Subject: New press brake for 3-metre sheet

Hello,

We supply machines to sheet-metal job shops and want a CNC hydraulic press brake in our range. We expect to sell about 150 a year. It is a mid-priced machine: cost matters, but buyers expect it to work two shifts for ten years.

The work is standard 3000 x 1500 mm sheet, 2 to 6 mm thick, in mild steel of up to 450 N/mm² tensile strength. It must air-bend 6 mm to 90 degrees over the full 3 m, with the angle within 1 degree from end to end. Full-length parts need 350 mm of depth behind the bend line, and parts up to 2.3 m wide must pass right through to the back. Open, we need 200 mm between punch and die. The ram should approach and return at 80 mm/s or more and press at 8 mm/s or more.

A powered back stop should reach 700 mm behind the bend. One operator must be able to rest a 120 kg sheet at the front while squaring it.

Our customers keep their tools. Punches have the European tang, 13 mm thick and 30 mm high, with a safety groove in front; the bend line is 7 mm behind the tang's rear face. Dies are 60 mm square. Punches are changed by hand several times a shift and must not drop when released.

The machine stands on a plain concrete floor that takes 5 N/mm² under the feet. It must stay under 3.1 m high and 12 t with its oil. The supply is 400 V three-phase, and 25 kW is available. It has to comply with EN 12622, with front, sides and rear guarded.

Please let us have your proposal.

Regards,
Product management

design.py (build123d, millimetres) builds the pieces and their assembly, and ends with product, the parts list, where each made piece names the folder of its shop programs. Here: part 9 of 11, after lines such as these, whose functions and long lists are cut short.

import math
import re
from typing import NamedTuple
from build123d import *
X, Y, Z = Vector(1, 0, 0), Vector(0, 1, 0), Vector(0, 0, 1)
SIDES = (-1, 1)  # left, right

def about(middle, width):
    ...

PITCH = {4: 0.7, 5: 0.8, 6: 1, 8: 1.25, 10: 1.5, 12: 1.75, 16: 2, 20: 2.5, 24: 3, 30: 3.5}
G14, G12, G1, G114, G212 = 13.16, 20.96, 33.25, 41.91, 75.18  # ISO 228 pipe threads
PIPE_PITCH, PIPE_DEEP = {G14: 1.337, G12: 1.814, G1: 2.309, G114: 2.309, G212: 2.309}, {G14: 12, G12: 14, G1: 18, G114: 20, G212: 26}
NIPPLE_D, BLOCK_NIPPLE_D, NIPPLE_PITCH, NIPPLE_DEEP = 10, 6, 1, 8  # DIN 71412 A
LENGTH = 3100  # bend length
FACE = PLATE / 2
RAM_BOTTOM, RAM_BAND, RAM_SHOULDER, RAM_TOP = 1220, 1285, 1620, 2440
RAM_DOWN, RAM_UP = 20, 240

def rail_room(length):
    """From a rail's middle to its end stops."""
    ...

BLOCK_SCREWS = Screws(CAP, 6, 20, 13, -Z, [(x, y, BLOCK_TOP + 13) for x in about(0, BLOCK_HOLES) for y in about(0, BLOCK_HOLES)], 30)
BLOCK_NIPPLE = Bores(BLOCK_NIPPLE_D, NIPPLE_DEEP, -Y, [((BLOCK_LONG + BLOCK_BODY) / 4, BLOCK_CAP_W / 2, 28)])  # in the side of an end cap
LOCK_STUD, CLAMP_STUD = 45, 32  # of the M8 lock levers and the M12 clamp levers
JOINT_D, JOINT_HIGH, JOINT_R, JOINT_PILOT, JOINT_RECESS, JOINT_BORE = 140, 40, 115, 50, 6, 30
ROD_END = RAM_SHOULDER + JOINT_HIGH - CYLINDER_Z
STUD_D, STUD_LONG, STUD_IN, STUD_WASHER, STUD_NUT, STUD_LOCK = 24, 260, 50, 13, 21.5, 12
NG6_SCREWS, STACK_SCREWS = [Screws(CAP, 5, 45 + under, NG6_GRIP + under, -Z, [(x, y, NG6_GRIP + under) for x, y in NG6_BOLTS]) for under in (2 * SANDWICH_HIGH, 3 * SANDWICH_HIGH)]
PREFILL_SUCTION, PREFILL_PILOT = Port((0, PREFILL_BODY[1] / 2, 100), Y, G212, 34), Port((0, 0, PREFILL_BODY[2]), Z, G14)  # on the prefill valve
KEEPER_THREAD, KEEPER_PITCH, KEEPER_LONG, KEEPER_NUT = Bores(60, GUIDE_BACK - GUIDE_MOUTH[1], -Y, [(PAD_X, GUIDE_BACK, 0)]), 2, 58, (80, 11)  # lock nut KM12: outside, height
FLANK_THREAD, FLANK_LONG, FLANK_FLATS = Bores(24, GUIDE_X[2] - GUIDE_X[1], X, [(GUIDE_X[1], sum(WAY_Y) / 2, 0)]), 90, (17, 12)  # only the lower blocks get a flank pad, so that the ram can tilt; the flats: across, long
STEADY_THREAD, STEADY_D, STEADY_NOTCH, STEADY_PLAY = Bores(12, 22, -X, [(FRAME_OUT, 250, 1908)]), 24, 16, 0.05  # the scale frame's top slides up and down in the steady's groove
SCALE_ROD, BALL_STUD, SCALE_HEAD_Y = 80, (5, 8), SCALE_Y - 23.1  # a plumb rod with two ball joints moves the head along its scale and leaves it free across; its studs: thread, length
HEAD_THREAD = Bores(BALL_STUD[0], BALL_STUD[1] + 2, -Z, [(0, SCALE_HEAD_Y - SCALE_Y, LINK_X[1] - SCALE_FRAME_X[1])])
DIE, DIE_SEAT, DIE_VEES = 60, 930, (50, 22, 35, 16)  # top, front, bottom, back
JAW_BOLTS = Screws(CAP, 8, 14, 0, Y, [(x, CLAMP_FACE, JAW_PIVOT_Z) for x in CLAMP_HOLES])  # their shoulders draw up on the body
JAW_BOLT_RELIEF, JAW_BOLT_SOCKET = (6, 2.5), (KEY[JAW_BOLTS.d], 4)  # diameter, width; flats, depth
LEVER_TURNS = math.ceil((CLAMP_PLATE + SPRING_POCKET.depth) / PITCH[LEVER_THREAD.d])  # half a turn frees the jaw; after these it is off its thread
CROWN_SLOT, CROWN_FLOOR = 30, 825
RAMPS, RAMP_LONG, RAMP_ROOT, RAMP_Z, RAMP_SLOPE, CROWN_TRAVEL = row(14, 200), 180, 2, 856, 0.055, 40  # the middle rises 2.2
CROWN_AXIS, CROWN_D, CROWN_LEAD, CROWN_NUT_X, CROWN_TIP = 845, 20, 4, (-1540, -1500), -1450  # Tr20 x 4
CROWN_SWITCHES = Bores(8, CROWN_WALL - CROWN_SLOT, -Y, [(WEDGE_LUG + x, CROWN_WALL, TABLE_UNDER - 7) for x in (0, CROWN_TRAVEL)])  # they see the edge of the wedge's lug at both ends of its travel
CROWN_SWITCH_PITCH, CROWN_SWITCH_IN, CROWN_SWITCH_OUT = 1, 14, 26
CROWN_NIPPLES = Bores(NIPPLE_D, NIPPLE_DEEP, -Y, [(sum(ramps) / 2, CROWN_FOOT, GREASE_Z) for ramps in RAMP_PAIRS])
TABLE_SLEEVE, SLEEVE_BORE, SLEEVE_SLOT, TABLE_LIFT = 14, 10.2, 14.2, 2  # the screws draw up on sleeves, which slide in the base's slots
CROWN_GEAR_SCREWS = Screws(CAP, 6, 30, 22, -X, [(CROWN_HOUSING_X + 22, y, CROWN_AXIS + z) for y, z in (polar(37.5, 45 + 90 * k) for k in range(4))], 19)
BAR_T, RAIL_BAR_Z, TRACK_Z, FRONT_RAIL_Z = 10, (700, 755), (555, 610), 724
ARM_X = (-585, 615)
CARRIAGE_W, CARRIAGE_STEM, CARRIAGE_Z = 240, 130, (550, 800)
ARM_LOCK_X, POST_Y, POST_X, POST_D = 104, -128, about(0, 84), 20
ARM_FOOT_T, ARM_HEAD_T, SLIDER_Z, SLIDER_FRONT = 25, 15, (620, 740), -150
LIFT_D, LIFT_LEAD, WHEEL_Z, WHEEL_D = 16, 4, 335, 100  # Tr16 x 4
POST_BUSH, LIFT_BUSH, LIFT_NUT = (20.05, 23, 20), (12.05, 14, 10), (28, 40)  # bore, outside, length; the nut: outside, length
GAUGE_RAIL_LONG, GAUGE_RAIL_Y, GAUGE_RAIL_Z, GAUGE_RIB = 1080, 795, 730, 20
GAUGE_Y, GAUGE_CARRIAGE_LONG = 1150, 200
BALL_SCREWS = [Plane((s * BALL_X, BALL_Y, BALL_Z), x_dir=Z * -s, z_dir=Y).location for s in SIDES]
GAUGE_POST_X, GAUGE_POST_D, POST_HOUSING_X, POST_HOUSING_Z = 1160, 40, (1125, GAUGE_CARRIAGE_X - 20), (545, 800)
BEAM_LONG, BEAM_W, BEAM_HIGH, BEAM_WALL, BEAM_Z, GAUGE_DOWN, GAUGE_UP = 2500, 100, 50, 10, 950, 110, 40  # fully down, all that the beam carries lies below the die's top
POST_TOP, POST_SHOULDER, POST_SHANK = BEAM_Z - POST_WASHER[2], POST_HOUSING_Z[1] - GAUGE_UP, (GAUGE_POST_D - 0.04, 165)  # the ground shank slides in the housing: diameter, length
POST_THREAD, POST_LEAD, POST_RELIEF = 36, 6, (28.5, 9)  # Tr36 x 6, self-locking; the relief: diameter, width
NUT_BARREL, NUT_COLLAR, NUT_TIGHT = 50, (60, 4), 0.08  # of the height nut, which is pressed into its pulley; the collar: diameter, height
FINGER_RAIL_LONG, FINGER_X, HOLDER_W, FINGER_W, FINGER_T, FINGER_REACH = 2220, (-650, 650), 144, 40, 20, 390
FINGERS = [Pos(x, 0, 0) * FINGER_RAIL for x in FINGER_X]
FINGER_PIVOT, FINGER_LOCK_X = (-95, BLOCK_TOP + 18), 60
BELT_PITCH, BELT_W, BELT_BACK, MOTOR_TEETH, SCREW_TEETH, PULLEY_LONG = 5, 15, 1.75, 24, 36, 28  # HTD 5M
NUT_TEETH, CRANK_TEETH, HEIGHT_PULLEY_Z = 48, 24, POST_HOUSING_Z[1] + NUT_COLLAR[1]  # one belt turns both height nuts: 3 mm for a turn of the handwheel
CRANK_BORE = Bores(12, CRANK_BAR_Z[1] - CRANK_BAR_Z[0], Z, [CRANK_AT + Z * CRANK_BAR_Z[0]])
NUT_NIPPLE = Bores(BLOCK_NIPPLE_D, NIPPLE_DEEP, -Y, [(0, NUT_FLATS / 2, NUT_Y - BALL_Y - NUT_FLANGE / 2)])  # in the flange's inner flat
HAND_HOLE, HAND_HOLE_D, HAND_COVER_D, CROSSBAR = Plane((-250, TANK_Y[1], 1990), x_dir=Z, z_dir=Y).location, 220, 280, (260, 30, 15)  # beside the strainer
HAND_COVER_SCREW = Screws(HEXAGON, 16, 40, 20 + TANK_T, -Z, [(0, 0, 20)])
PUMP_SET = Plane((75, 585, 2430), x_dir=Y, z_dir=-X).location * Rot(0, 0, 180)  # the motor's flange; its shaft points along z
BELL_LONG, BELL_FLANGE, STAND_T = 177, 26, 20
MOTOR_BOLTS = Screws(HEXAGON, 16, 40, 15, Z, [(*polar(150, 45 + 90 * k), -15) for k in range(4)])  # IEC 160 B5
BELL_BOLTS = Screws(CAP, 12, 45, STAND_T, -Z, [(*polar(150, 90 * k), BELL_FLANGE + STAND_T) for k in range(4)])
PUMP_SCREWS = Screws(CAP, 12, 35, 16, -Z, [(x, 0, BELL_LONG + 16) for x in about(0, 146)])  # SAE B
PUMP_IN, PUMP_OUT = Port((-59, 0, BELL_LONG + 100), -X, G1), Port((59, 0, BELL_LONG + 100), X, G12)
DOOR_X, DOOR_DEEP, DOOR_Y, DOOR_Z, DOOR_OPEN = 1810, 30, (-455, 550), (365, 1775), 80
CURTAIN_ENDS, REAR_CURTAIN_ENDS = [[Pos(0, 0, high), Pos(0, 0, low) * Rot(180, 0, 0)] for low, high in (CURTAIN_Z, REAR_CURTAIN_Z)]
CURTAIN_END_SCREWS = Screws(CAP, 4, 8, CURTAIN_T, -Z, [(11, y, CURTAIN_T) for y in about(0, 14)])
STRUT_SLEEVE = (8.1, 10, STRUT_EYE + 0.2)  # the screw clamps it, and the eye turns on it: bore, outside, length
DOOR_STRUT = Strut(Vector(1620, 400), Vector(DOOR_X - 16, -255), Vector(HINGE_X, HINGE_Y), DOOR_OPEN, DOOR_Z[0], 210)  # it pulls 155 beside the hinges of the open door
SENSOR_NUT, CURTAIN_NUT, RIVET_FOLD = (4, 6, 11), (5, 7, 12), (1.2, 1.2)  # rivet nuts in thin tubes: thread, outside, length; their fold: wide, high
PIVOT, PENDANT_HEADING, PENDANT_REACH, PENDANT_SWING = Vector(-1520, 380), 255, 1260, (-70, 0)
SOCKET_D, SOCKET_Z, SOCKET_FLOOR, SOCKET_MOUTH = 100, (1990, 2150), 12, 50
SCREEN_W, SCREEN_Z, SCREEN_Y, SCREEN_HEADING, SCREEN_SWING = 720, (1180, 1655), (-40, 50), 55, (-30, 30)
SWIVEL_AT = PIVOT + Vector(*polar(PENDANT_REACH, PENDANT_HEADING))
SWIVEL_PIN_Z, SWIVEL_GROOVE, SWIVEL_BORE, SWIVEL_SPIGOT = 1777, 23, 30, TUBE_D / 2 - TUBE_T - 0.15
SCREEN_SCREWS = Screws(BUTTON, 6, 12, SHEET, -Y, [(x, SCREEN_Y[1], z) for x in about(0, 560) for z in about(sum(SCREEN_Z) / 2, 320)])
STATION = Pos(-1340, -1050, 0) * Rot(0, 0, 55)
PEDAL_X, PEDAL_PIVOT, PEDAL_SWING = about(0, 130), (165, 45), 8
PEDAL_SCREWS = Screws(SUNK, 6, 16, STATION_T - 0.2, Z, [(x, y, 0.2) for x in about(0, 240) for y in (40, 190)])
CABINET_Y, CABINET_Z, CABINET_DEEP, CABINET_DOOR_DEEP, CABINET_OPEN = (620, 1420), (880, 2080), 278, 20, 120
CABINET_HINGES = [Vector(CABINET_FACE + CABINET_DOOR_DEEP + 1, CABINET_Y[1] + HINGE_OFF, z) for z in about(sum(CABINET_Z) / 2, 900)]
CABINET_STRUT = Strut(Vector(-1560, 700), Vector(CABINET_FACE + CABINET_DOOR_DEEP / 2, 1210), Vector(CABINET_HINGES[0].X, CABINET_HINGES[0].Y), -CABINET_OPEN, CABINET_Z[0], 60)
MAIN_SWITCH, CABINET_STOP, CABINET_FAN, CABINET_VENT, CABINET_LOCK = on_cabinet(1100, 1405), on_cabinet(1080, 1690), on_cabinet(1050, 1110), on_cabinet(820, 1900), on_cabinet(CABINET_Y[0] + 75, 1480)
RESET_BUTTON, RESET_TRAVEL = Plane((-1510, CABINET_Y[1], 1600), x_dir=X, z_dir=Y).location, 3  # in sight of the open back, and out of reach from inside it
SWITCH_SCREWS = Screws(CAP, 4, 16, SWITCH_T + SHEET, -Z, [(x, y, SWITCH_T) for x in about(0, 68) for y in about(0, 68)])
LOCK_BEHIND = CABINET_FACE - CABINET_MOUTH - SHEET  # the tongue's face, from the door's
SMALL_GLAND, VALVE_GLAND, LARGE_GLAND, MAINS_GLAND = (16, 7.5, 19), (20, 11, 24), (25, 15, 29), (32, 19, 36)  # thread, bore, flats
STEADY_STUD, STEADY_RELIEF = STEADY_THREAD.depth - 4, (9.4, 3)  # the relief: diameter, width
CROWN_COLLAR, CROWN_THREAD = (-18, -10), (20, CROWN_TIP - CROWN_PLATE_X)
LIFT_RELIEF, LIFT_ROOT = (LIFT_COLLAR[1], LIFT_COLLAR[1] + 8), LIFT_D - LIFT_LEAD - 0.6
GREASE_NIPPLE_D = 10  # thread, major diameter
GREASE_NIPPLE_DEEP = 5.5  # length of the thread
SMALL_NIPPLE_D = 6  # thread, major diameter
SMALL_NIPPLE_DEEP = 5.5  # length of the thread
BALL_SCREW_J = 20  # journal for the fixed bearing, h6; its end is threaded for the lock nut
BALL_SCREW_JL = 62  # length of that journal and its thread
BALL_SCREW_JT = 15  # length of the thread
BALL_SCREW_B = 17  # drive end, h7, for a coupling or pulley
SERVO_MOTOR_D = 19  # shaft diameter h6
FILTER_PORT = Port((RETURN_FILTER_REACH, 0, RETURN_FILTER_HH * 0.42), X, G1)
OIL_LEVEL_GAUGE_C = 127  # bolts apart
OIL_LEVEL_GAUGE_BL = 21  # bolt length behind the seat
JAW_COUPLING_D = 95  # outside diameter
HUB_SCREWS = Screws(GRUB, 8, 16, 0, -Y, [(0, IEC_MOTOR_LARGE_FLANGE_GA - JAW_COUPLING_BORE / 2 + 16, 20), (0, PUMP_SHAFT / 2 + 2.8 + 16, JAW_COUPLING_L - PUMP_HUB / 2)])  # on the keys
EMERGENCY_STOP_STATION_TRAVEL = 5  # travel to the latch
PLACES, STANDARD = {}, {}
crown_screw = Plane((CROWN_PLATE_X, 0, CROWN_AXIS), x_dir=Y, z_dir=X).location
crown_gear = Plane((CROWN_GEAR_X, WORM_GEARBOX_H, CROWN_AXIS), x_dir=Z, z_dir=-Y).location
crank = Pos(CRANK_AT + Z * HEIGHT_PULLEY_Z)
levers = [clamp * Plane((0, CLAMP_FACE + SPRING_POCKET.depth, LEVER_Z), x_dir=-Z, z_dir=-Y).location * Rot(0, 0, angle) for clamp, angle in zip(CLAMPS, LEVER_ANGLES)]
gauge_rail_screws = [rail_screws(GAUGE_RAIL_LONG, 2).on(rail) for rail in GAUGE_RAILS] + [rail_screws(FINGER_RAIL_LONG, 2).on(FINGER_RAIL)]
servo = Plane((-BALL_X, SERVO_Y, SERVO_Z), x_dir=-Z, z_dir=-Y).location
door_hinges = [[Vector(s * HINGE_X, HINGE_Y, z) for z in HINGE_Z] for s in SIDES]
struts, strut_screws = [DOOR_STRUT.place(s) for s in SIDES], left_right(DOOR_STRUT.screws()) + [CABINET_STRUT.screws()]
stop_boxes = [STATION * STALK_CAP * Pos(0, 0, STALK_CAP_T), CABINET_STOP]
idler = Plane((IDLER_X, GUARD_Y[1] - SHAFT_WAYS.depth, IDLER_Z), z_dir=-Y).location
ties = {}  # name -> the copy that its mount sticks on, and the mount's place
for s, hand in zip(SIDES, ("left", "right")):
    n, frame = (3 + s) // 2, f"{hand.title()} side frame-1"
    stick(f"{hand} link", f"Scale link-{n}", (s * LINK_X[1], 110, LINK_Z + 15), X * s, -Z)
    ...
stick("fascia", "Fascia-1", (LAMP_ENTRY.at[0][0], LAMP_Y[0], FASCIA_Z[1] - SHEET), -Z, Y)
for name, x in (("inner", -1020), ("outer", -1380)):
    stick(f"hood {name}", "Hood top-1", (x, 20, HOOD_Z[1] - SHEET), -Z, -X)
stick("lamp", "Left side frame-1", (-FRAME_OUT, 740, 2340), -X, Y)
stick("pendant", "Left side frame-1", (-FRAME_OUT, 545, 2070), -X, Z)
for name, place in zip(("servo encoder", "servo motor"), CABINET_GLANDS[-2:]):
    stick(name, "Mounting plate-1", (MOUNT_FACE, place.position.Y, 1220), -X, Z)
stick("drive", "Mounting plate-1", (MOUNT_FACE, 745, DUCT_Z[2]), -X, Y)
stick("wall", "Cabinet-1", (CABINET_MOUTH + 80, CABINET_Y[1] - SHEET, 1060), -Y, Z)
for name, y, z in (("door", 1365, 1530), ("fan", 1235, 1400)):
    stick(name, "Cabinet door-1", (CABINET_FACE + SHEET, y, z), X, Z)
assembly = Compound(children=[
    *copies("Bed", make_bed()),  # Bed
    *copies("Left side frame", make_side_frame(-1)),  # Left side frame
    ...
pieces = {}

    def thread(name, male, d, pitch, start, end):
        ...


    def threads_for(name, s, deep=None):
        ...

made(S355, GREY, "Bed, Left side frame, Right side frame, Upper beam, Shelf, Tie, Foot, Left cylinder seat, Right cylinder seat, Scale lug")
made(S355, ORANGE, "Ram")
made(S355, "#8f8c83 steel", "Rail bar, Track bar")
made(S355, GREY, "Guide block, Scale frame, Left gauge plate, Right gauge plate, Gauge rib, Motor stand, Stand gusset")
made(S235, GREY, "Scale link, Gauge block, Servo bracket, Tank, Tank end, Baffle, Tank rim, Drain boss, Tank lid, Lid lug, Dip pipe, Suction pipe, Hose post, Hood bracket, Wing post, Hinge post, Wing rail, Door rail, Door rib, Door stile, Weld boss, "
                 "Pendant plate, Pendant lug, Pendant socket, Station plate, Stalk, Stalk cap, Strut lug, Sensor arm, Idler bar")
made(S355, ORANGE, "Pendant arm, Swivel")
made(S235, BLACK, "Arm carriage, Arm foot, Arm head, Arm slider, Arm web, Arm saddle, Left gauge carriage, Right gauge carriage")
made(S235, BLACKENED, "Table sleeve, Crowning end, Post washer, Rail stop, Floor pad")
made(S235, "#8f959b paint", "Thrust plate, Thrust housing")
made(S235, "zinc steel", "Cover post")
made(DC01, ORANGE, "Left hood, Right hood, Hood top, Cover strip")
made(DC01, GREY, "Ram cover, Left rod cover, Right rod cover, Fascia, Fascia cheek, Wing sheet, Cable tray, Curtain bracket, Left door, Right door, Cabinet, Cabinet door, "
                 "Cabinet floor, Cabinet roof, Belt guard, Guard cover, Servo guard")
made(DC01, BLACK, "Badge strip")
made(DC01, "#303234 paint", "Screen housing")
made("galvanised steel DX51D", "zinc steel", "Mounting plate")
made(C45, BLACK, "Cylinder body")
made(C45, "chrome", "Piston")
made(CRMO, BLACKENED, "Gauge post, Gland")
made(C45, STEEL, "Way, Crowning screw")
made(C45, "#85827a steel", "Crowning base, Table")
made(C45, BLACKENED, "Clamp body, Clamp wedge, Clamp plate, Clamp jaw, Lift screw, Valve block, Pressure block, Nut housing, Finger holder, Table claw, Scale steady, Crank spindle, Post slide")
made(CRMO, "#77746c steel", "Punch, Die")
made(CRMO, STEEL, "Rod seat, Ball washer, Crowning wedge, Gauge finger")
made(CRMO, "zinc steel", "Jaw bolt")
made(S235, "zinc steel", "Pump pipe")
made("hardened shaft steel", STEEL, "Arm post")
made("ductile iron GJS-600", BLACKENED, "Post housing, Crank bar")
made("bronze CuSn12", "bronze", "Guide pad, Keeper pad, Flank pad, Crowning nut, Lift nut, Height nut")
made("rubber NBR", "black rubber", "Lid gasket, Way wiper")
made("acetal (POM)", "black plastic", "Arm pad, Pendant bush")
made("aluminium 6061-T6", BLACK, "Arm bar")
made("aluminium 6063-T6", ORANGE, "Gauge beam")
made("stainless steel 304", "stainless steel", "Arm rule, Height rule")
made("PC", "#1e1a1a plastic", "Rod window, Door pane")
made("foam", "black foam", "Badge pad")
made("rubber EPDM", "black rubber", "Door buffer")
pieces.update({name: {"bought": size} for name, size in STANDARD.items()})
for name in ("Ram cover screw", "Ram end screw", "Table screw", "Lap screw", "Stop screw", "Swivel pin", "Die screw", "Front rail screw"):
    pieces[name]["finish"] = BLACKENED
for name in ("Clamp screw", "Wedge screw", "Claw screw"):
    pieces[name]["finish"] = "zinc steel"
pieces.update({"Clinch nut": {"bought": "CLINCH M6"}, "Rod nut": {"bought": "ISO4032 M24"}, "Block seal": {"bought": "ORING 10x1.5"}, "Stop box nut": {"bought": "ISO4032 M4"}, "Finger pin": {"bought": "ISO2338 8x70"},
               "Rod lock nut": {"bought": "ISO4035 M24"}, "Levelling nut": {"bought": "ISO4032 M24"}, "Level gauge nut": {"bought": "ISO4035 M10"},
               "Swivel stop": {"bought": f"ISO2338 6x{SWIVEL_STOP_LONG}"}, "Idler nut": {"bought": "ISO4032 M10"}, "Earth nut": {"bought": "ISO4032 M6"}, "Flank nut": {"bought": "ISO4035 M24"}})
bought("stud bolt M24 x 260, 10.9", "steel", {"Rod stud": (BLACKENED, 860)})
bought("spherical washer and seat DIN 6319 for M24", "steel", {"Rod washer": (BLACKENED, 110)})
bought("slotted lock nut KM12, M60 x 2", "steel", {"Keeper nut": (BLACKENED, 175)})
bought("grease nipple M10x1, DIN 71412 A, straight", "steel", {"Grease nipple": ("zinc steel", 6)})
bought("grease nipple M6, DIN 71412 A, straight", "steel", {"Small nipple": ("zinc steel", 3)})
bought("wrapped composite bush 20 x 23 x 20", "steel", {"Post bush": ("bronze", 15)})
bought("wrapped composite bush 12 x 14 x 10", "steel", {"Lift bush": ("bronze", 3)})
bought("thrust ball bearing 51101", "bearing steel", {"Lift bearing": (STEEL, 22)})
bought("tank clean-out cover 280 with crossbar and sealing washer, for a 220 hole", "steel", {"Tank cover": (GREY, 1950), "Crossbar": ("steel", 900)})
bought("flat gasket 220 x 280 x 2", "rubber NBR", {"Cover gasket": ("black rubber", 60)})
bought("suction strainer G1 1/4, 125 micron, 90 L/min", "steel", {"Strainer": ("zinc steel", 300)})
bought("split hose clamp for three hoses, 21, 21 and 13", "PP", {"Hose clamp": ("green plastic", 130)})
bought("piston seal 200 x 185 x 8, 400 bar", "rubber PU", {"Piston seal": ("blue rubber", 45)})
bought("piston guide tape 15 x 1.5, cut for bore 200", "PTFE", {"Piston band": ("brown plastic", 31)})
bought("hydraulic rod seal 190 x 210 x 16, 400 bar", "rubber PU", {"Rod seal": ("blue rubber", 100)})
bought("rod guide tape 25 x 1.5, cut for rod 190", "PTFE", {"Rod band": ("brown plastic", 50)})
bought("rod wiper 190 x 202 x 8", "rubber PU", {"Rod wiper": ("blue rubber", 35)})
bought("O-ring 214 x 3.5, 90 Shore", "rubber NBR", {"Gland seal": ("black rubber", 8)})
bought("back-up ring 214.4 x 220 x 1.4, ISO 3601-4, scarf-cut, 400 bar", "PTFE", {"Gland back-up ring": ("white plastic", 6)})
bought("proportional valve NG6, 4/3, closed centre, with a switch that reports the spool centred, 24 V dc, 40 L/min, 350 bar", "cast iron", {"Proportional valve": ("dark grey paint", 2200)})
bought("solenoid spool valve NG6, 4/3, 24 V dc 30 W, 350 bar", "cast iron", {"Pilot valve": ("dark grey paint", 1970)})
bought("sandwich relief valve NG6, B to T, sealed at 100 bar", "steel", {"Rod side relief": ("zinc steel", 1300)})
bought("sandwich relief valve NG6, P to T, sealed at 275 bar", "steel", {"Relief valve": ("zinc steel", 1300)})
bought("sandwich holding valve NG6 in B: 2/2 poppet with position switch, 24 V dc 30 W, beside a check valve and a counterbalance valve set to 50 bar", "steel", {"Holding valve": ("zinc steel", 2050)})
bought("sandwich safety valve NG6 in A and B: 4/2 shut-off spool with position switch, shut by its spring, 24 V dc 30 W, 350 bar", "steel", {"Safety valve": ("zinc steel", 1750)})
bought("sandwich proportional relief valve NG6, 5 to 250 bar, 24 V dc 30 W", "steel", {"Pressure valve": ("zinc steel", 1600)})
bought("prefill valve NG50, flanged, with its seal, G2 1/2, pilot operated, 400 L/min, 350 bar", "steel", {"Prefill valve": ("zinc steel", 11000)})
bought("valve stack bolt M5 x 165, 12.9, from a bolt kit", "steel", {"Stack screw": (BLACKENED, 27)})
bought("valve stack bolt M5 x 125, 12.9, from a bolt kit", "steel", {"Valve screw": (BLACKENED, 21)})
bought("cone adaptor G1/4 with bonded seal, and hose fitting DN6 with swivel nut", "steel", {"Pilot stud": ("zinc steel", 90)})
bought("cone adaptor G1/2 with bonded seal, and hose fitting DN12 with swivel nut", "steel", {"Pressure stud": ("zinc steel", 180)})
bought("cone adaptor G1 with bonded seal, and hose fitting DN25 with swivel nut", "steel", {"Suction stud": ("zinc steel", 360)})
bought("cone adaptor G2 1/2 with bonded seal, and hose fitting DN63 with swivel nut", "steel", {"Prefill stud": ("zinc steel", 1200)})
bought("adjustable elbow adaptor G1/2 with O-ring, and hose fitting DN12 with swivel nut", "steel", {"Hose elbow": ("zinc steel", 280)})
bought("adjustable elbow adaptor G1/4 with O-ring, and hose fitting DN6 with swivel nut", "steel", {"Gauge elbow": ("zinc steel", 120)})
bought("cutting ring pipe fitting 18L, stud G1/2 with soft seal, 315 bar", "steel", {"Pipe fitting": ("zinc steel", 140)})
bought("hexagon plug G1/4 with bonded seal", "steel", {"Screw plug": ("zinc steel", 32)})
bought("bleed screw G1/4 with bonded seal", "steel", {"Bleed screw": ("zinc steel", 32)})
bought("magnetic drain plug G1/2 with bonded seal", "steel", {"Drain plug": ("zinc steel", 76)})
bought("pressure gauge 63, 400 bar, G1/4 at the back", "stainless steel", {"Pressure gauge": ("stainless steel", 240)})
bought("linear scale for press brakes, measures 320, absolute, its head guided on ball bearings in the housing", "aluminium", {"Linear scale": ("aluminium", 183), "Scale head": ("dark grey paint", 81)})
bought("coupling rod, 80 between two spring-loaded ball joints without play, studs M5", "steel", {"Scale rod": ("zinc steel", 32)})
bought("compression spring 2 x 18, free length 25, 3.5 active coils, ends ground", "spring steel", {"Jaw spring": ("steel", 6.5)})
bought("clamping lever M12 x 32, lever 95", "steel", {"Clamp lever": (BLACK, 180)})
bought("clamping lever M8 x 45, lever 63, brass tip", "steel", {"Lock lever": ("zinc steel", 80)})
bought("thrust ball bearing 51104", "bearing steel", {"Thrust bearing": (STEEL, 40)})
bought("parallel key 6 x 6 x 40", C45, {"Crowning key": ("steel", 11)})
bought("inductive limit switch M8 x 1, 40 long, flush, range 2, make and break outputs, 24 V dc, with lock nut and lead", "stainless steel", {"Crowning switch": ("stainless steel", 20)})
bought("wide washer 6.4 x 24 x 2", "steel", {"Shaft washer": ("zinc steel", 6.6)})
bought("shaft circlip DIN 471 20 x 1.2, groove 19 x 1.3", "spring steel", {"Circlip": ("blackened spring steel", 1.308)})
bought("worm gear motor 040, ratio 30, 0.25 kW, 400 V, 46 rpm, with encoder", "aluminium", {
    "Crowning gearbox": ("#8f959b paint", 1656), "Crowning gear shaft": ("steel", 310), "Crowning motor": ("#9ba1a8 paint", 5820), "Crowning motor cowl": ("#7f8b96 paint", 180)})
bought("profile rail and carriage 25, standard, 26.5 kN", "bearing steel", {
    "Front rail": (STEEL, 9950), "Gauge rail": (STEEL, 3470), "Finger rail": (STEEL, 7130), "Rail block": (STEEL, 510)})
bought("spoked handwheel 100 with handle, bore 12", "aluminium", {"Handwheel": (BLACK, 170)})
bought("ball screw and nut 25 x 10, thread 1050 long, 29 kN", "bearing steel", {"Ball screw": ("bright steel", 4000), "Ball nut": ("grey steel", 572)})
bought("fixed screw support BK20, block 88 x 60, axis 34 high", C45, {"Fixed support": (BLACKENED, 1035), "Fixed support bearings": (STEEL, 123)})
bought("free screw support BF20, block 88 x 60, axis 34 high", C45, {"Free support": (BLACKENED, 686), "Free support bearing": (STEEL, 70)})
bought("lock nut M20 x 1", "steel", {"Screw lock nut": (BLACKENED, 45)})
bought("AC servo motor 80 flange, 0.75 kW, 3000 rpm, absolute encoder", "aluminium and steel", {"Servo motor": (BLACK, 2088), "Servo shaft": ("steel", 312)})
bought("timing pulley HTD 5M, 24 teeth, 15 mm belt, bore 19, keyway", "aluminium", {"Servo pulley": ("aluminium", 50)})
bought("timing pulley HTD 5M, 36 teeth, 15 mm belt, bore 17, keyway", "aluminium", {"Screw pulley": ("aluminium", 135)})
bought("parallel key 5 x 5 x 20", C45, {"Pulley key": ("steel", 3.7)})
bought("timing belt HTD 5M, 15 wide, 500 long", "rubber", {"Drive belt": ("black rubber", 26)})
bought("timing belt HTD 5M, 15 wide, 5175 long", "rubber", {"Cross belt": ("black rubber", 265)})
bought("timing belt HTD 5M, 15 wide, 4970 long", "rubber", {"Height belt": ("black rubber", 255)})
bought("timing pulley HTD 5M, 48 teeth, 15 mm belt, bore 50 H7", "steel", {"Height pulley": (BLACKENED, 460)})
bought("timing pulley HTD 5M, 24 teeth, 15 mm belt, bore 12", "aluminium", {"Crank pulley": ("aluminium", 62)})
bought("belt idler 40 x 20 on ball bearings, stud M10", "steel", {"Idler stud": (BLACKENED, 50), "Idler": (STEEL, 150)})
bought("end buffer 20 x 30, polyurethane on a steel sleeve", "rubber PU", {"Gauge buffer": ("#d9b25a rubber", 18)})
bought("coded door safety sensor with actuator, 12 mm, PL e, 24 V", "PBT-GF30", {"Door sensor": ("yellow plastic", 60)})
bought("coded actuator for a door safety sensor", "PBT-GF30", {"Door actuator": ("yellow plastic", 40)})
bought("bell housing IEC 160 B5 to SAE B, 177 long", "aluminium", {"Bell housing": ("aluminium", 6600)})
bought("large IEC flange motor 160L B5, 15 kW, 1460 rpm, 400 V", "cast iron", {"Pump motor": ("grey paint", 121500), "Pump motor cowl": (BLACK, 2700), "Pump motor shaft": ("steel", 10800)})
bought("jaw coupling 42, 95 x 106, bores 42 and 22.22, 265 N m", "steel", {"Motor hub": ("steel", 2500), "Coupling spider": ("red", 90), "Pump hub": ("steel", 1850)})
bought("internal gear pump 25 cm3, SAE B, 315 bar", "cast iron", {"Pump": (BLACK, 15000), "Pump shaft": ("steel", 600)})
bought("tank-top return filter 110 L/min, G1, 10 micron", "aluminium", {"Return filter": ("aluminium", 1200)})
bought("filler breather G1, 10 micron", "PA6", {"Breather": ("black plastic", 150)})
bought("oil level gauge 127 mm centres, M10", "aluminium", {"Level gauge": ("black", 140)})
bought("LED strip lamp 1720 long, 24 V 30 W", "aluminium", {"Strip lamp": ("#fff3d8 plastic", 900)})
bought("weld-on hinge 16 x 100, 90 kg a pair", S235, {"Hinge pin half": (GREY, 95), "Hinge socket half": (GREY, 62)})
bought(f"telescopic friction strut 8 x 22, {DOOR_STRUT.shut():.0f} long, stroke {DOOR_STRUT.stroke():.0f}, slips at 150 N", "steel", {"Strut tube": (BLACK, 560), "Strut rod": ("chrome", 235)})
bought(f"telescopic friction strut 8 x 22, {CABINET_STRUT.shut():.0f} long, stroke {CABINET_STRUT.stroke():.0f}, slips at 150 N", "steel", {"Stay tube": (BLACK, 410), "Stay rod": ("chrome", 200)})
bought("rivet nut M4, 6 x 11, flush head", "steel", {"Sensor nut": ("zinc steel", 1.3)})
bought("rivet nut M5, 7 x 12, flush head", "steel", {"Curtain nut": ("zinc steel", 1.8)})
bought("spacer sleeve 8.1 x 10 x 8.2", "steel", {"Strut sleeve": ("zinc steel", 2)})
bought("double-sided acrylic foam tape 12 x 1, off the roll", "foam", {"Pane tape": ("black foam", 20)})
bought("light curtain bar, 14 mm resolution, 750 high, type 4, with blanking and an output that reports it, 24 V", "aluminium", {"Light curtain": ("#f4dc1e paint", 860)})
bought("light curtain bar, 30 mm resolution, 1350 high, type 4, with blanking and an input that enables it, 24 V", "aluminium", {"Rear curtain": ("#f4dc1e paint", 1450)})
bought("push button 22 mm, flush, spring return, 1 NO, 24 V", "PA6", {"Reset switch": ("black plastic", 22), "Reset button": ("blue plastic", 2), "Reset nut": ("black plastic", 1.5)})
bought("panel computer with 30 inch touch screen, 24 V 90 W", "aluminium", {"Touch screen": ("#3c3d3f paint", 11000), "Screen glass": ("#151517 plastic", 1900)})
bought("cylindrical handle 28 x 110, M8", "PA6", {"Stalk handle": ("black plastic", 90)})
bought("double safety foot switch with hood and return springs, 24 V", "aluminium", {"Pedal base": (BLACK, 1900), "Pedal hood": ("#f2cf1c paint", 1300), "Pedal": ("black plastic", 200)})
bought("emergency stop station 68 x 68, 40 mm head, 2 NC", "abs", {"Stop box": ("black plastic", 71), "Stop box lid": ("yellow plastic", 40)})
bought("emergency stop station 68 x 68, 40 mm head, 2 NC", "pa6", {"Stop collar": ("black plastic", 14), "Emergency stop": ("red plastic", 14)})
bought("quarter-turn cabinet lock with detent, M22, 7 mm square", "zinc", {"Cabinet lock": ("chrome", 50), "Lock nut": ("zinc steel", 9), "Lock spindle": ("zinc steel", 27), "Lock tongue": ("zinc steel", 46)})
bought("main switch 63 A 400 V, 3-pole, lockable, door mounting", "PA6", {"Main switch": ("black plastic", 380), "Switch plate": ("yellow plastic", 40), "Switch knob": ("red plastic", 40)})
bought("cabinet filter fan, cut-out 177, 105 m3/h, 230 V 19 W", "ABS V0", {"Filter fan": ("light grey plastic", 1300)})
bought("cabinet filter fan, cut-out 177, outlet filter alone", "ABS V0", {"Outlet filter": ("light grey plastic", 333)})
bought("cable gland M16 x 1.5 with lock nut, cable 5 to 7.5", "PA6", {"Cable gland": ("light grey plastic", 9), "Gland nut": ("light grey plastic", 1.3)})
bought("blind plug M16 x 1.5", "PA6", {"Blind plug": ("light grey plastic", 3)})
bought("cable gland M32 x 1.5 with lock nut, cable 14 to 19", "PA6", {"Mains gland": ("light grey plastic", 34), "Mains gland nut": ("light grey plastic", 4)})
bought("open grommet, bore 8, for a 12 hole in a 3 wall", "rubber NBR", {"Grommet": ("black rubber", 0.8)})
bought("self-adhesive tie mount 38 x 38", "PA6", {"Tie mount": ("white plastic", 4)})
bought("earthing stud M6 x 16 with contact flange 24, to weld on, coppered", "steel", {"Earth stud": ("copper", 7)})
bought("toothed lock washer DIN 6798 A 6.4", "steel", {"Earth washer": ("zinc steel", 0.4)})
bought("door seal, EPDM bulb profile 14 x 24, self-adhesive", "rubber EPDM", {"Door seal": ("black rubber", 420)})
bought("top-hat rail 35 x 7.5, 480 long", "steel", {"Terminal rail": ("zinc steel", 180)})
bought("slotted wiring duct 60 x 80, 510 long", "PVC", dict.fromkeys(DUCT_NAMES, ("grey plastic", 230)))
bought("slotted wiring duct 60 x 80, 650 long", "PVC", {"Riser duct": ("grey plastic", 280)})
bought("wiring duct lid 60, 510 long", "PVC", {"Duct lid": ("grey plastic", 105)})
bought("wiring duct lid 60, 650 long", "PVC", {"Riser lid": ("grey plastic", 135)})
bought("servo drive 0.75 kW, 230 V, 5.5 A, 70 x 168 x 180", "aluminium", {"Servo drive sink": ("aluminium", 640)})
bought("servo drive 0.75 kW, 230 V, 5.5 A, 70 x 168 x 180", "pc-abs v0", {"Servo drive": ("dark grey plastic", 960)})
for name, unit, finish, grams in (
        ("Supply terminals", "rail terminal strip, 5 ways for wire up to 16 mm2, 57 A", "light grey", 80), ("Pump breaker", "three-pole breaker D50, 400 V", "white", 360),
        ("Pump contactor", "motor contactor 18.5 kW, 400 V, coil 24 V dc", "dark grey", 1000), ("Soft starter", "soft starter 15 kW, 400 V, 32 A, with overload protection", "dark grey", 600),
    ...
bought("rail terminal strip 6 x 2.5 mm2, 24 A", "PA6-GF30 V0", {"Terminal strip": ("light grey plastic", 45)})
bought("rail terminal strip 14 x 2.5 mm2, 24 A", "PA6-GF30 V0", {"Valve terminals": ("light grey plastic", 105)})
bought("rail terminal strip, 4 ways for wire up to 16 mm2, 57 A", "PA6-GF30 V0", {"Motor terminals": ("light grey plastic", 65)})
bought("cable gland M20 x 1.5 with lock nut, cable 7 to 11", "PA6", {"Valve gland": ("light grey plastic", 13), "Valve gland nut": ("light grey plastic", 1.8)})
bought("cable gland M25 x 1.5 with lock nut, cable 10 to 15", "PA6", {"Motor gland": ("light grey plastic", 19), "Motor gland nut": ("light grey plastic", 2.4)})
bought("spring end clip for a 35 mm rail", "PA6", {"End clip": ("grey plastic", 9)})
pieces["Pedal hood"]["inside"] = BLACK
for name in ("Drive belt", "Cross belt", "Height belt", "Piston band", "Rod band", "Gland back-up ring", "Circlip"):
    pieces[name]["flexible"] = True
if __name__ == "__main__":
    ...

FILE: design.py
    thread("Rod stud", True, STUD_D, PITCH[STUD_D], (0, 0, 0), (0, 0, STUD_LONG))
    thread("Piston", False, STUD_D, PITCH[STUD_D], (0, 0, ROD_END + JOINT_RECESS), (0, 0, ROD_END + STUD_IN + 2 * PITCH[STUD_D]))
    for name, d, deep in (("Grease nipple", GREASE_NIPPLE_D, GREASE_NIPPLE_DEEP), ("Small nipple", SMALL_NIPPLE_D, SMALL_NIPPLE_DEEP)):
        thread(name, True, d, NIPPLE_PITCH, (0, 0, 0), (0, 0, -deep))
    for name, hole in (("Rail block", BLOCK_NIPPLE), ("Ball nut", NUT_NIPPLE)):
        thread(name, False, hole.d, NIPPLE_PITCH, hole.at[0], Vector(hole.at[0]) + hole.way * hole.depth)
    for name, hole in (("Guide block", KEEPER_THREAD), ("Guide block", FLANK_THREAD), ("Left side frame", STEADY_THREAD.side(-1)), ("Right side frame", STEADY_THREAD)):
        thread(name, False, hole.d, PITCH.get(hole.d, KEEPER_PITCH), hole.at[0], Vector(hole.at[0]) + hole.way * hole.depth)
    thread("Keeper pad", True, KEEPER_THREAD.d, KEEPER_PITCH, (0, 0, 0), (0, 0, -KEEPER_LONG))
    thread("Keeper nut", False, KEEPER_THREAD.d, KEEPER_PITCH, (0, 0, 0), (0, 0, KEEPER_NUT[1]))
    thread("Flank pad", True, FLANK_THREAD.d, PITCH[FLANK_THREAD.d], (0, 0, 0), (0, 0, FLANK_FLATS[1] - FLANK_LONG))
    thread("Scale steady", True, STEADY_THREAD.d, PITCH[STEADY_THREAD.d], (0, 0, -STEADY_RELIEF[1]), (0, 0, -STEADY_STUD))
    thread("Strainer", False, G114, PIPE_PITCH[G114], (0, 0, 0), (0, 0, PIPE_DEEP[G114]))
    thread("Suction pipe", True, G114, PIPE_PITCH[G114], (0, 0, 0), (0, 0, PIPE_DEEP[G114] + 4))
    thread("Jaw bolt", True, JAW_BOLTS.d, PITCH[JAW_BOLTS.d], (0, 0, -JAW_BOLT_RELIEF[1]), (0, 0, -JAW_BOLTS.length))
    threads_for("Clamp body", JAW_BOLTS)
    for name, (d, _, long) in (("Sensor nut", SENSOR_NUT), ("Curtain nut", CURTAIN_NUT)):
        thread(name, False, d, PITCH[d], (0, 0, 0), (0, 0, long))
        pieces[name]["set"] = True
    for x in (0, SCALE_ROD):
        thread("Scale rod", True, BALL_STUD[0], PITCH[BALL_STUD[0]], (x, 0, 0), (x, 0, -BALL_STUD[1]))
    thread("Scale head", False, HEAD_THREAD.d, PITCH[HEAD_THREAD.d], HEAD_THREAD.at[0], HEAD_THREAD.places(HEAD_THREAD.depth)[0].position)
    thread("Crowning switch", True, CROWN_SWITCHES.d, CROWN_SWITCH_PITCH, (0, 0, 0), (0, 0, -CROWN_SWITCH_IN))
    thread("Clamp lever", True, 12, PITCH[12], (0, 0, 0), (0, 0, CLAMP_STUD))
    thread("Lock lever", True, 8, PITCH[8], (0, 0, 0), (0, 0, LOCK_STUD))
    thread("Stalk handle", True, 8, PITCH[8], (0, 0, 0), (0, 0, -10))
    thread("Cabinet lock", True, 22, 1.5, (0, 0, 0), (0, 0, LOCK_BEHIND + 1))
    thread("Reset switch", True, 22, 1.5, (0, 0, 0), (0, 0, -14))
    for name in ("Lock nut", "Reset nut"):
        thread(name, False, 22, 1.5, (0, 0, 0), (0, 0, 5))
    thread("Blind plug", True, SMALL_GLAND[0], 1.5, (0, 0, 0), (0, 0, -8))
    thread("Idler stud", True, 10, PITCH[10], (0, 0, -2), (0, 0, -20))
    thread("Earth stud", True, 6, PITCH[6], (0, 0, 1), (0, 0, 16))
    for gland, nut, size in (("Cable gland", "Gland nut", SMALL_GLAND), ("Valve gland", "Valve gland nut", VALVE_GLAND), ("Motor gland", "Motor gland nut", LARGE_GLAND), ("Mains gland", "Mains gland nut", MAINS_GLAND)):
        thread(gland, True, size[0], 1.5, (0, 0, 0), (0, 0, -8))
        thread(nut, False, size[0], 1.5, (0, 0, 0), (0, 0, 5))
    thread("Lock spindle", False, 6, PITCH[6], (0, 0, LOCK_BEHIND - 3.5), (0, 0, LOCK_BEHIND + 10))
    thread("Breather", True, G1, PIPE_PITCH[G1], (0, 0, 0), (0, 0, -16))
    for name, pattern in (("Valve screw", NG6_SCREWS), ("Stack screw", STACK_SCREWS)):
        thread(name, True, pattern.d, PITCH[pattern.d], (0, 0, 22 - pattern.length), (0, 0, -pattern.length))
    for name, size in (("Pilot stud", G14), ("Pressure stud", G12), ("Suction stud", G1), ("Prefill stud", G212), ("Hose elbow", G12), ("Gauge elbow", G14), ("Pipe fitting", G12), ("Screw plug", G14), ("Bleed screw", G14), ("Drain plug", G12), ("Pressure gauge", G14)):
        thread(name, True, size, PIPE_PITCH[size], (0, 0, 0), (0, 0, -PIPE_DEEP[size]))
    for name, port in (("Prefill valve", PREFILL_SUCTION), ("Prefill valve", PREFILL_PILOT), ("Pump", PUMP_IN), ("Pump", PUMP_OUT), ("Return filter", FILTER_PORT)):
        thread(name, False, port.thread, PIPE_PITCH[port.thread], port.at, Vector(port.at) - port.out * (PIPE_DEEP[port.thread] + 3))
    for y in about(0, OIL_LEVEL_GAUGE_C):
        thread("Level gauge", True, 10, PITCH[10], (0, y, 0), (0, y, -OIL_LEVEL_GAUGE_BL))
    thread("Ball screw", True, BALL_SCREW_J, 1, (0, 0, -BALL_SCREW_JL), (0, 0, BALL_SCREW_JT - BALL_SCREW_JL))
    thread("Screw lock nut", False, BALL_SCREW_J, 1, (0, 0, 0), (0, 0, 13))
    thread("Lift screw", True, LIFT_D, LIFT_LEAD, (0, 0, LIFT_RELIEF[1]), (0, 0, CARRIAGE_Z[1] - 2))
    thread("Lift nut", False, LIFT_D, LIFT_LEAD, (0, 0, 0), (0, 0, LIFT_NUT[1]))
    thread("Gauge post", True, POST_THREAD, POST_LEAD, (0, 0, POST_SHOULDER + POST_RELIEF[1]), (0, 0, POST_TOP))
    thread("Height nut", False, POST_THREAD, POST_LEAD, (0, 0, 0), (0, 0, NUT_COLLAR[1] + PULLEY_LONG))
    thread("Crowning screw", True, CROWN_D, CROWN_LEAD, *[(0, 0, z) for z in CROWN_THREAD])
    thread("Crowning nut", False, CROWN_D, CROWN_LEAD, *[(x, 0, CROWN_AXIS) for x in CROWN_NUT_X])
    thread("Handwheel", False, 6, PITCH[6], (-14, 0, 10), (-6, 0, 10))
    for name, bore in (("Servo pulley", SERVO_MOTOR_D), ("Screw pulley", BALL_SCREW_B), ("Crank pulley", CRANK_BORE.d)):
        thread(name, False, 5, PITCH[5], (16, 0, 4), (bore / 2, 0, 4))
    threads_for("Rail block", BLOCK_SCREWS, 8)
    threads_for("Crossbar", HAND_COVER_SCREW, CROSSBAR[2])
    for name, ends in (("Light curtain", CURTAIN_ENDS), ("Rear curtain", REAR_CURTAIN_ENDS)):
        for end in ends:
            threads_for(name, CURTAIN_END_SCREWS.on(end))
    threads_for("Bell housing", MOTOR_BOLTS, BELL_FLANGE)
    threads_for("Bell housing", BELL_BOLTS, BELL_FLANGE)
    for name, (x, y, z) in zip(("Motor hub", "Pump hub"), HUB_SCREWS.at):
        thread(name, False, 8, PITCH[8], (x, JAW_COUPLING_D / 2 - 1, z), (x, y - 15, z))
    threads_for("Crowning gearbox", CROWN_GEAR_SCREWS.on(crown_gear.inverse()), 9)
    for name, pattern in (("Bell housing", PUMP_SCREWS), ("Touch screen", SCREEN_SCREWS), ("Pedal base", PEDAL_SCREWS), ("Main switch", SWITCH_SCREWS)):
        threads_for(name, pattern)

    # ------------------------------------------------------------ bodies and joins

    def every(names):
        return [f"{name}-{k + 1}" for name in names.split(", ") for k in range(len(PLACES[name]))]

    def share(names, k, of=2):
        """The k-th of equal shares of each piece's copies: 0 is the left one of two."""
        return [copy for name in names.split(", ") for n in [len(PLACES[name]) // of] for copy in every(name)[k * n:(k + 1) * n]]

    def some(name, *numbers):
        return [f"{name}-{n}" for n in numbers]

    def block_screws(first, count):
        return every("Block screw")[4 * first:4 * (first + count)]

    def blocks(first, count):
        return every("Rail block")[first:first + count] + every("Small nipple")[first:first + count] + block_screws(first, count)

    def stuck_on(*hosts):
        return [mount for mount, (host, _) in zip(every("Tie mount"), ties.values()) if host in hosts]

    def placed(name, places):
        return [copy for copy, place in zip(every(name), PLACES[name]) if any((place.position - other.position).length < 10 for other in places)]

    def screwed(name, *patterns):
        return placed(name, [Pos(Vector(p)) for pattern in patterns for p in pattern.at])

    HANDS, guide_nipples = list(enumerate(("left", "right"))), every("Grease nipple")[len(CROWN_NIPPLES.at):]
    bodies = {
        "frame": ["Bed-1"],
        "ram": every("Ram, Ram cover, Ram cover screw, Ram end screw, Piston, Piston seal, Piston band, Rod stud, Rod washer, Rod nut, Rod lock nut, Rod seat, Ball washer, Guide block, Guide screw, Guide pad, "
                     "Keeper pad, Keeper nut, Flank pad, Flank nut, Way wiper, Wiper screw, Scale head, Scale link, Link screw, Scale rod, Clamp body, Clamp wedge, Clamp plate, Clamp jaw, Jaw spring, Clamp screw, Jaw bolt, Wedge screw, Punch")
               + guide_nipples + stuck_on(*every("Scale link")),
        **{f"clamp lever {k + 1}": [copy] for k, copy in enumerate(every("Clamp lever"))},
        "crowning screw": every("Crowning screw, Crowning key, Crowning gear shaft, Shaft washer, Shaft screw with thread lock"),
        "wedge": every("Crowning wedge, Crowning nut, Crowning nut screw"),
        "table": every("Table, Table screw, Table sleeve, Die, Die screw"),
        "gauge": every("Left gauge carriage, Right gauge carriage, Ball nut, Nut housing, Nut screw, Nut housing screw, Post housing, Post housing screw, Crank bar, Crank bar screw, Height belt, Nut keeper screw")
                 + blocks(4, 4) + some("Lock lever", 3, 4) + some("Small nipple", 11, 12),
        "beam": every("Gauge beam, Gauge post, Post washer, Post slide, Beam screw, Height rule, Height rule screw, Finger rail") + screwed("Gauge rail screw", gauge_rail_screws[2]) + some("Rail stop", 3, 4) + some("Stop screw", 7, 8),
        "crank": every("Crank spindle, Crank pulley") + ["Pulley screw-5", "Handwheel-3", "Handwheel screw-3"],
        "servo": every("Servo shaft, Servo pulley") + ["Pulley screw-1"],
        "idler": every("Idler"),
        "pump": every("Pump motor shaft, Motor hub, Coupling spider, Pump hub, Hub screw, Pump shaft"),
        "pendant arm": every("Pendant arm, Swivel pin, Swivel brake screw"),
        "screen": every("Swivel, Swivel stop, Screen housing, Swivel screw, Touch screen, Screen glass, Screen screw"),
        "cabinet door": (every("Cabinet door, Cabinet lock, Lock nut, Main switch, Switch plate, Switch screw, Filter fan, Outlet filter, Stop box nut, Door seal") + share("Earth stud, Earth washer, Earth nut", 0, 4) + stuck_on("Cabinet door-1")
                         + share("Stop box, Stop box lid, Stop collar, Stop box screw", 1) + some("Hinge socket half", 9, 10) + ["Weld boss-4", "Strut sleeve-6", "Strut screw-6"]),
        "stay tube": every("Stay tube"), "stay rod": every("Stay rod"),
        "switch knob": ["Switch knob-1"], "reset button": ["Reset button-1"], "stop button 1": ["Emergency stop-1"], "stop button 2": ["Emergency stop-2"],
        "lock": every("Lock spindle, Lock tongue, Tongue screw")}
    for k, hand in HANDS:
        bodies.update({
            f"{hand} arm carriage": share("Arm carriage, Arm pad, Arm pad screw, Arm foot, Arm head, Arm end screw, Arm post, Lift bush, Lift bearing", k) + blocks(2 * k, 2) + some("Lock lever", k + 1),
            f"{hand} handwheel": share("Lift screw, Handwheel, Handwheel screw", k),
            f"{hand} arm": share("Arm slider, Lift nut, Post bush, Arm web, Arm saddle, Arm bar, Arm bar screw, Arm rule", k),
            f"{hand} ball screw": share("Ball screw, Fixed support bearings, Screw lock nut, Free support bearing, Circlip", k) + some("Screw pulley", *((1, 2), (3,))[k]) + some("Pulley key", *((1, 2), (3,))[k]) + some("Pulley screw", *((2, 3), (4,))[k]),
            f"{hand} finger holder": share("Finger holder, Finger pin", k) + blocks(8 + k, 1) + some("Lock lever", k + 5),
            f"{hand} finger": share("Gauge finger", k),
            f"{hand} height nut": share("Height nut, Height pulley", k),
            f"{hand} door": ([f"{hand.title()} door-1"] + share("Door rail, Door rib, Door stile, Pane tape, Door pane, Door actuator, Light curtain", k) + share("Sensor screw", k + 2, 4) + share("Curtain bracket, Curtain end screw, Curtain screw", k, 4)
                             + every("Hinge socket half")[4 * k:4 * k + 4] + share("Sensor nut", k + 2, 4) + share("Curtain nut", k) + some("Weld boss", k + 1) + some("Strut sleeve", 2 * k + 2) + some("Strut screw", 2 * k + 2)),
            f"{hand} strut tube": share("Strut tube", k),
            f"{hand} strut rod": share("Strut rod", k),
            f"{hand} pedal": share("Pedal", k)})

    def join(kind, copies, *others):
        return [[copy, other, kind] for copy in copies for other in others]

    frames, guide_blocks = every("Left side frame, Right side frame"), every("Guide block")
    guard_nuts, lamp_nuts = every("Clinch nut")[10:16], every("Clinch nut")[16:]
    joins = (join("weld", frames + every("Scale lug, Rail bar, Track bar"), "Bed-1") + join("weld", every("Upper beam, Shelf, Tie"), *frames) + join("weld", every("Upper beam, Tank, Gauge block"), "Shelf-1")  # MAG fillets
             + join("weld", every("Tank end, Baffle, Tank rim, Drain boss"), "Tank-1") + join("weld", every("Tank end"), "Tank rim-1") + join("weld", every("Hose post"), "Upper beam-1")
             + [[pad, guide, "press"] for pad, guide in zip(every("Guide pad"), guide_blocks)] + join("weld", every("Motor stand, Stand gusset, Lid lug, Dip pipe, Suction pipe"), "Tank lid-1") + join("weld", every("Stand gusset"), "Motor stand-1")
             + join("weld", every("Fascia cheek"), "Fascia-1") + join("weld", every("Pendant plate, Pendant socket"), *every("Pendant lug")) + join("weld", every("Station plate, Stalk cap") + ["Weld boss-9"], "Stalk-1")
             + join("weld", every("Cabinet floor, Cabinet roof") + some("Earth stud", 2, 3) + some("Weld boss", 5, 6, 7, 8) + some("Hinge pin half", 9, 10), "Cabinet-1")
             + join("weld", ["Weld boss-3"], "Cabinet floor-1") + join("weld", some("Hinge socket half", 9, 10) + ["Earth stud-1", "Weld boss-4"], "Cabinet door-1") + join("glue", ["Door seal-1"], "Cabinet door-1") + join("weld", ["Earth stud-4"], frames[0])
             + join("press", every("Swivel stop"), "Swivel-1") + join("weld", ["Servo guard-1"], "Guard cover-1") + join("press", guard_nuts, "Belt guard-1") + join("press", lamp_nuts, "Fascia-1")
             + [[lid, duct, "snap"] for lid, duct in zip(every("Duct lid, Riser lid"), every("Lower duct, Middle duct, Upper duct, Riser duct"))] + [[mount, host, "glue"] for mount, (host, _) in zip(every("Tie mount"), ties.values())]
             + [[clip, every("Terminal rail")[k // 2], "clamp"] for k, clip in enumerate(every("End clip"))]
             + join("crimp", every("Pipe fitting"), "Pump pipe-1") + join("glue", ["Cover strip-1"], "Bed-1") + join("glue", every("Badge pad"), "Right hood-1", "Badge strip-1")
             + join("snap", every("Filter fan, Outlet filter"), "Cabinet door-1") + join("glue", ["Screen glass-1"], "Touch screen-1")
             + [[punch, f"Clamp jaw-{n}", "clamp"] for punch, n in zip(every("Punch"), (2, 6, 10, 14))])
    for k, hand in HANDS:
        n, Hand = k + 1, hand.title()
        joins += (join("press", share("Height nut", k), f"Height pulley-{n}") + join("weld", every(f"{Hand} cylinder seat"), frames[k])
                  + join("glue", share("Lift nut", k), f"Arm slider-{n}") + join("press", share("Post bush", k), f"Arm slider-{n}") + join("press", share("Lift bush", k), f"Arm foot-{n}"))
        joins += (join("weld", share("Foot", k), frames[k]) + join("weld", share("Gauge rib", k), f"{Hand} gauge plate-1")
                  + join("weld", share("Arm web", k), f"Arm slider-{n}", f"Arm saddle-{n}") + join("glue", share("Arm rule", k), f"Arm bar-{n}") + join("press", share("Finger pin", k), f"Finger holder-{n}")
                  + join("weld", share("Wing rail, Wing sheet", k), f"Wing post-{n}", f"Hinge post-{n}") + join("weld", every("Hinge pin half")[4 * k:4 * k + 4] + share("Sensor arm", k), f"Hinge post-{n}")
                  + join("weld", share("Strut lug", k), f"Wing rail-{2 * k + 1}") + join("glue", share("Door buffer", k), f"Hinge post-{n}")
                  + join("weld", share("Door rail, Door rib, Door stile", k) + every("Hinge socket half")[4 * k:4 * k + 4] + some("Weld boss", n), f"{Hand} door-1")
                  + join("stake", share("Sensor nut", k, 4), f"Sensor arm-{n}") + join("stake", share("Sensor nut", k + 2, 4), f"Door rail-{2 * k + 1}")
                  + join("stake", share("Curtain nut", k), f"Door stile-{n}")
                  + join("weld", share("Hood top", k), f"{Hand} hood-1") + join("glue", share("Pane tape", k), f"{Hand} door-1", f"Door pane-{n}") + join("glue", share("Rod window", k), f"{Hand} rod cover-1")
                  + join("press", some("Clinch nut", 2 * k + 1, 2 * k + 2, 2 * k + 5, 2 * k + 6), f"{Hand} hood-1") + join("press", some("Clinch nut", 9 + k), f"{Hand} rod cover-1"))

    # ------------------------------------------------------------ joints

    joints, stops, couples, loops = [], [], [], []

    def joint(name, kind, on, moves, at, axis, span=None, ends=(), **words):
        """ends: the two copies that meet at each end of the span."""
        joints.append({"name": name, "type": kind, "on": on, "moves": moves, "at": tuple(at), "axis": tuple(axis), **({"range": span} if span else {}), **words})
        stops.extend({"joint": name, "at": end, "between": meet} for end, meet in zip(span or (), ends) if meet)

    def slide_room(middles, width, room):
        """Ranges of two like sliders on one rail, from an end stop to each other."""
        gap = middles[1] - middles[0] - width
        return (width / 2 - room - middles[0], gap), (-gap, room - width / 2 - middles[1])

    gauge_room = rail_room(GAUGE_RAIL_LONG) - GAUGE_CARRIAGE_LONG / 2
    gauge_span = (GAUGE_RAIL_Y - gauge_room - GAUGE_Y, GAUGE_RAIL_Y + gauge_room - GAUGE_Y)
    height_ends, height_turns = (["Post washer-1", "Height nut-1"], ["Gauge post-1", "Height nut-1"]), [end * 360 / POST_LEAD for end in (-GAUGE_DOWN, GAUGE_UP)]
    lift_span = (CARRIAGE_Z[0] - SLIDER_Z[0], CARRIAGE_Z[1] - SLIDER_Z[1])
    joint("ram", "slide", "frame", "ram", (0, 0, RAM_BOTTOM), Z, (-RAM_DOWN, RAM_UP), (["Piston-1", "Gland-1"], ["Piston-1", "Cylinder body-1"]))

    for k, place in enumerate(levers):
        joint(f"clamp {k + 1}", "screw", "ram", f"clamp lever {k + 1}", place.position, -Y, (0, 360 * LEVER_TURNS), ([f"Clamp lever-{k + 1}", f"Clamp body-{k + 1}"],), pitch=PITCH[12], comes_out=True)
    joint("crowning", "hinge", "frame", "crowning screw", crown_screw.position, -X, (0, CROWN_TRAVEL * 360 / CROWN_LEAD))
    joint("wedge", "slide", "frame", "wedge", (0, 0, CROWN_FLOOR), X, (0, CROWN_TRAVEL))  # from one limit switch to the other
    joint("table lift", "slide", "frame", "table", (0, 0, DIE_SEAT), Z, (0, TABLE_LIFT))
    couples.append({"follows": "wedge", "drive": "crowning", "ratio": CROWN_LEAD / 360, "between": ["Crowning nut-1", "Crowning screw-1"]})
    joint("gauge x", "slide", "frame", "gauge", (0, GAUGE_Y, GAUGE_RAIL_Z), Y, gauge_span, (["Rail block-5", "Gauge buffer-1"], ["Rail block-6", "Gauge buffer-2"]))
    joint("gauge r", "slide", "gauge", "beam", (GAUGE_POST_X, GAUGE_Y, POST_HOUSING_Z[1]), Z, (-GAUGE_DOWN, GAUGE_UP), height_ends, holds_by=["Lock lever-3", "Gauge post-1"])
    joint("gauge height", "hinge", "gauge", "crank", crank.position, -Z, [end * NUT_TEETH / CRANK_TEETH for end in height_turns])
    joint("servo", "hinge", "frame", "servo", servo.position, Y)
    joint("idler", "hinge", "frame", "idler", idler.position, Y)
    joint("pump", "hinge", "frame", "pump", PUMP_SET.position, -X)
    joint("pendant", "hinge", "frame", "pendant arm", PIVOT + Z * SOCKET_Z[1], Z, PENDANT_SWING, [["Pendant arm-1", "Pivot pin-1"]] * 2, holds_by=["Pivot brake screw-1", "Pendant arm-1"])
    joint("screen", "hinge", "pendant arm", "screen", SWIVEL_AT + Z * SWIVEL_PIN_Z, Z, SCREEN_SWING, [[stop, "Swivel pin-2"] for stop in some("Swivel stop", 2, 1)], holds_by=["Swivel brake screw-1", "Swivel-1"])
    stay = every("Stay rod, Stay tube")
    joint("cabinet door", "hinge", "frame", "cabinet door", CABINET_HINGES[0], -Z, (0, CABINET_OPEN), (None, stay), after={"cabinet lock": 90}, holds_by=stay)
    joint("stay swing", "hinge", "frame", "stay tube", CABINET_STRUT.place().position, Z)
    joint("stay", "slide", "stay tube", "stay rod", CABINET_STRUT.place().position, Plane(CABINET_STRUT.place()).x_dir, (0, CABINET_STRUT.stroke()), (None, stay))
    loops.append({"between": ["stay rod", "cabinet door"], "at": tuple(strut_screws[2].past(STRUT_SLEEVE[2] / 2)[1]), "axis": tuple(Z)})
    joint("cabinet lock", "hinge", "cabinet door", "lock", CABINET_LOCK.position, X, (0, 90), holds_by=["Lock spindle-1", "Cabinet lock-1"])
    joint("main switch", "hinge", "cabinet door", "switch knob", MAIN_SWITCH.position, -X, (0, 90), holds_by=["Switch knob-1", "Main switch-1"])
    reset = every("Reset button, Reset switch")
    joint("reset", "slide", "frame", "reset button", RESET_BUTTON.position, -Y, (0, RESET_TRAVEL), (None, reset), holds_by=reset)  # the switch's own spring returns it
    for n, (on, place) in enumerate(zip(("frame", "cabinet door"), stop_boxes), 1):
        joint(f"emergency stop {n}", "slide", on, f"stop button {n}", place.position, -Plane(place).z_dir, (0, EMERGENCY_STOP_STATION_TRAVEL), holds_by=[f"Emergency stop-{n}", f"Stop collar-{n}"])
    for k, hand in HANDS:
        n, s = k + 1, SIDES[k]
        arms, holders = every("Arm carriage"), every("Finger holder")
        joint(f"{hand} arm travel", "slide", "frame", f"{hand} arm carriage", (ARM_X[k], -FACE - BAR_T, FRONT_RAIL_Z), X, slide_room(ARM_X, CARRIAGE_W, rail_room(LENGTH))[k],
              ([arms[k], f"Rail stop-{n}"], arms)[::-s], holds_by=[f"Lock lever-{n}", "Front rail-1"])
        joint(f"{hand} handwheel", "hinge", f"{hand} arm carriage", f"{hand} handwheel", (ARM_X[k], POST_Y, CARRIAGE_Z[0]), -Z, [end * 360 / LIFT_LEAD for end in lift_span], [[f"Arm slider-{n}", f"Arm {end}-{n}"] for end in ("foot", "head")])
        joint(f"{hand} arm lift", "slide", f"{hand} arm carriage", f"{hand} arm", (ARM_X[k], POST_Y, SLIDER_Z[0]), Z, lift_span)
        couples.append({"follows": f"{hand} arm lift", "drive": f"{hand} handwheel", "ratio": LIFT_LEAD / 360, "between": [f"Lift nut-{n}", f"Lift screw-{n}"]})
        joint(f"{hand} ball screw", "hinge", "frame", f"{hand} ball screw", BALL_SCREWS[k].position, Y)
        joint(f"{hand} gauge height", "hinge", "gauge", f"{hand} height nut", (s * GAUGE_POST_X, GAUGE_Y, POST_HOUSING_Z[1]), -Z, height_turns, height_ends)
        joint(f"{hand} finger z", "slide", "beam", f"{hand} finger holder", FINGERS[k].position, X, slide_room(FINGER_X, HOLDER_W, rail_room(FINGER_RAIL_LONG))[k],
              ([holders[k], f"Rail stop-{3 + k}"], holders)[::-s], holds_by=[f"Lock lever-{k + 5}", "Finger rail-1"])
        joint(f"{hand} finger flip", "hinge", f"{hand} finger holder", f"{hand} finger", (FINGERS[k] * Pos(0, *FINGER_PIVOT)).position, -X, (0, 90), [[f"Gauge finger-{n}", holders[k]]] * 2, holds_by="hand")
        strut = [f"Strut rod-{n}", f"Strut tube-{n}"]
        joint(f"{hand} door", "hinge", "frame", f"{hand} door", door_hinges[k][0], Z * s, (0, DOOR_OPEN), ([f"{hand.title()} door-1", f"Door buffer-{n}"], strut), holds_by=strut)
        joint(f"{hand} strut swing", "hinge", "frame", f"{hand} strut tube", struts[k].position, Z * s)
        joint(f"{hand} strut", "slide", f"{hand} strut tube", f"{hand} strut rod", struts[k].position, Plane(struts[k]).x_dir, (0, DOOR_STRUT.stroke()), (None, strut))
        loops.append({"between": [f"{hand} strut rod", f"{hand} door"], "at": tuple(strut_screws[k].past(STRUT_SLEEVE[2] / 2)[1]), "axis": tuple(Z)})
        pedal = [f"Pedal-{n}", "Pedal base-1"]
        joint(f"{hand} pedal", "hinge", "frame", f"{hand} pedal", (STATION * Pos(PEDAL_X[k], *PEDAL_PIVOT)).position, Plane(STATION).x_dir, (0, PEDAL_SWING), [pedal] * 2, holds_by=pedal)  # the switch's own spring returns it
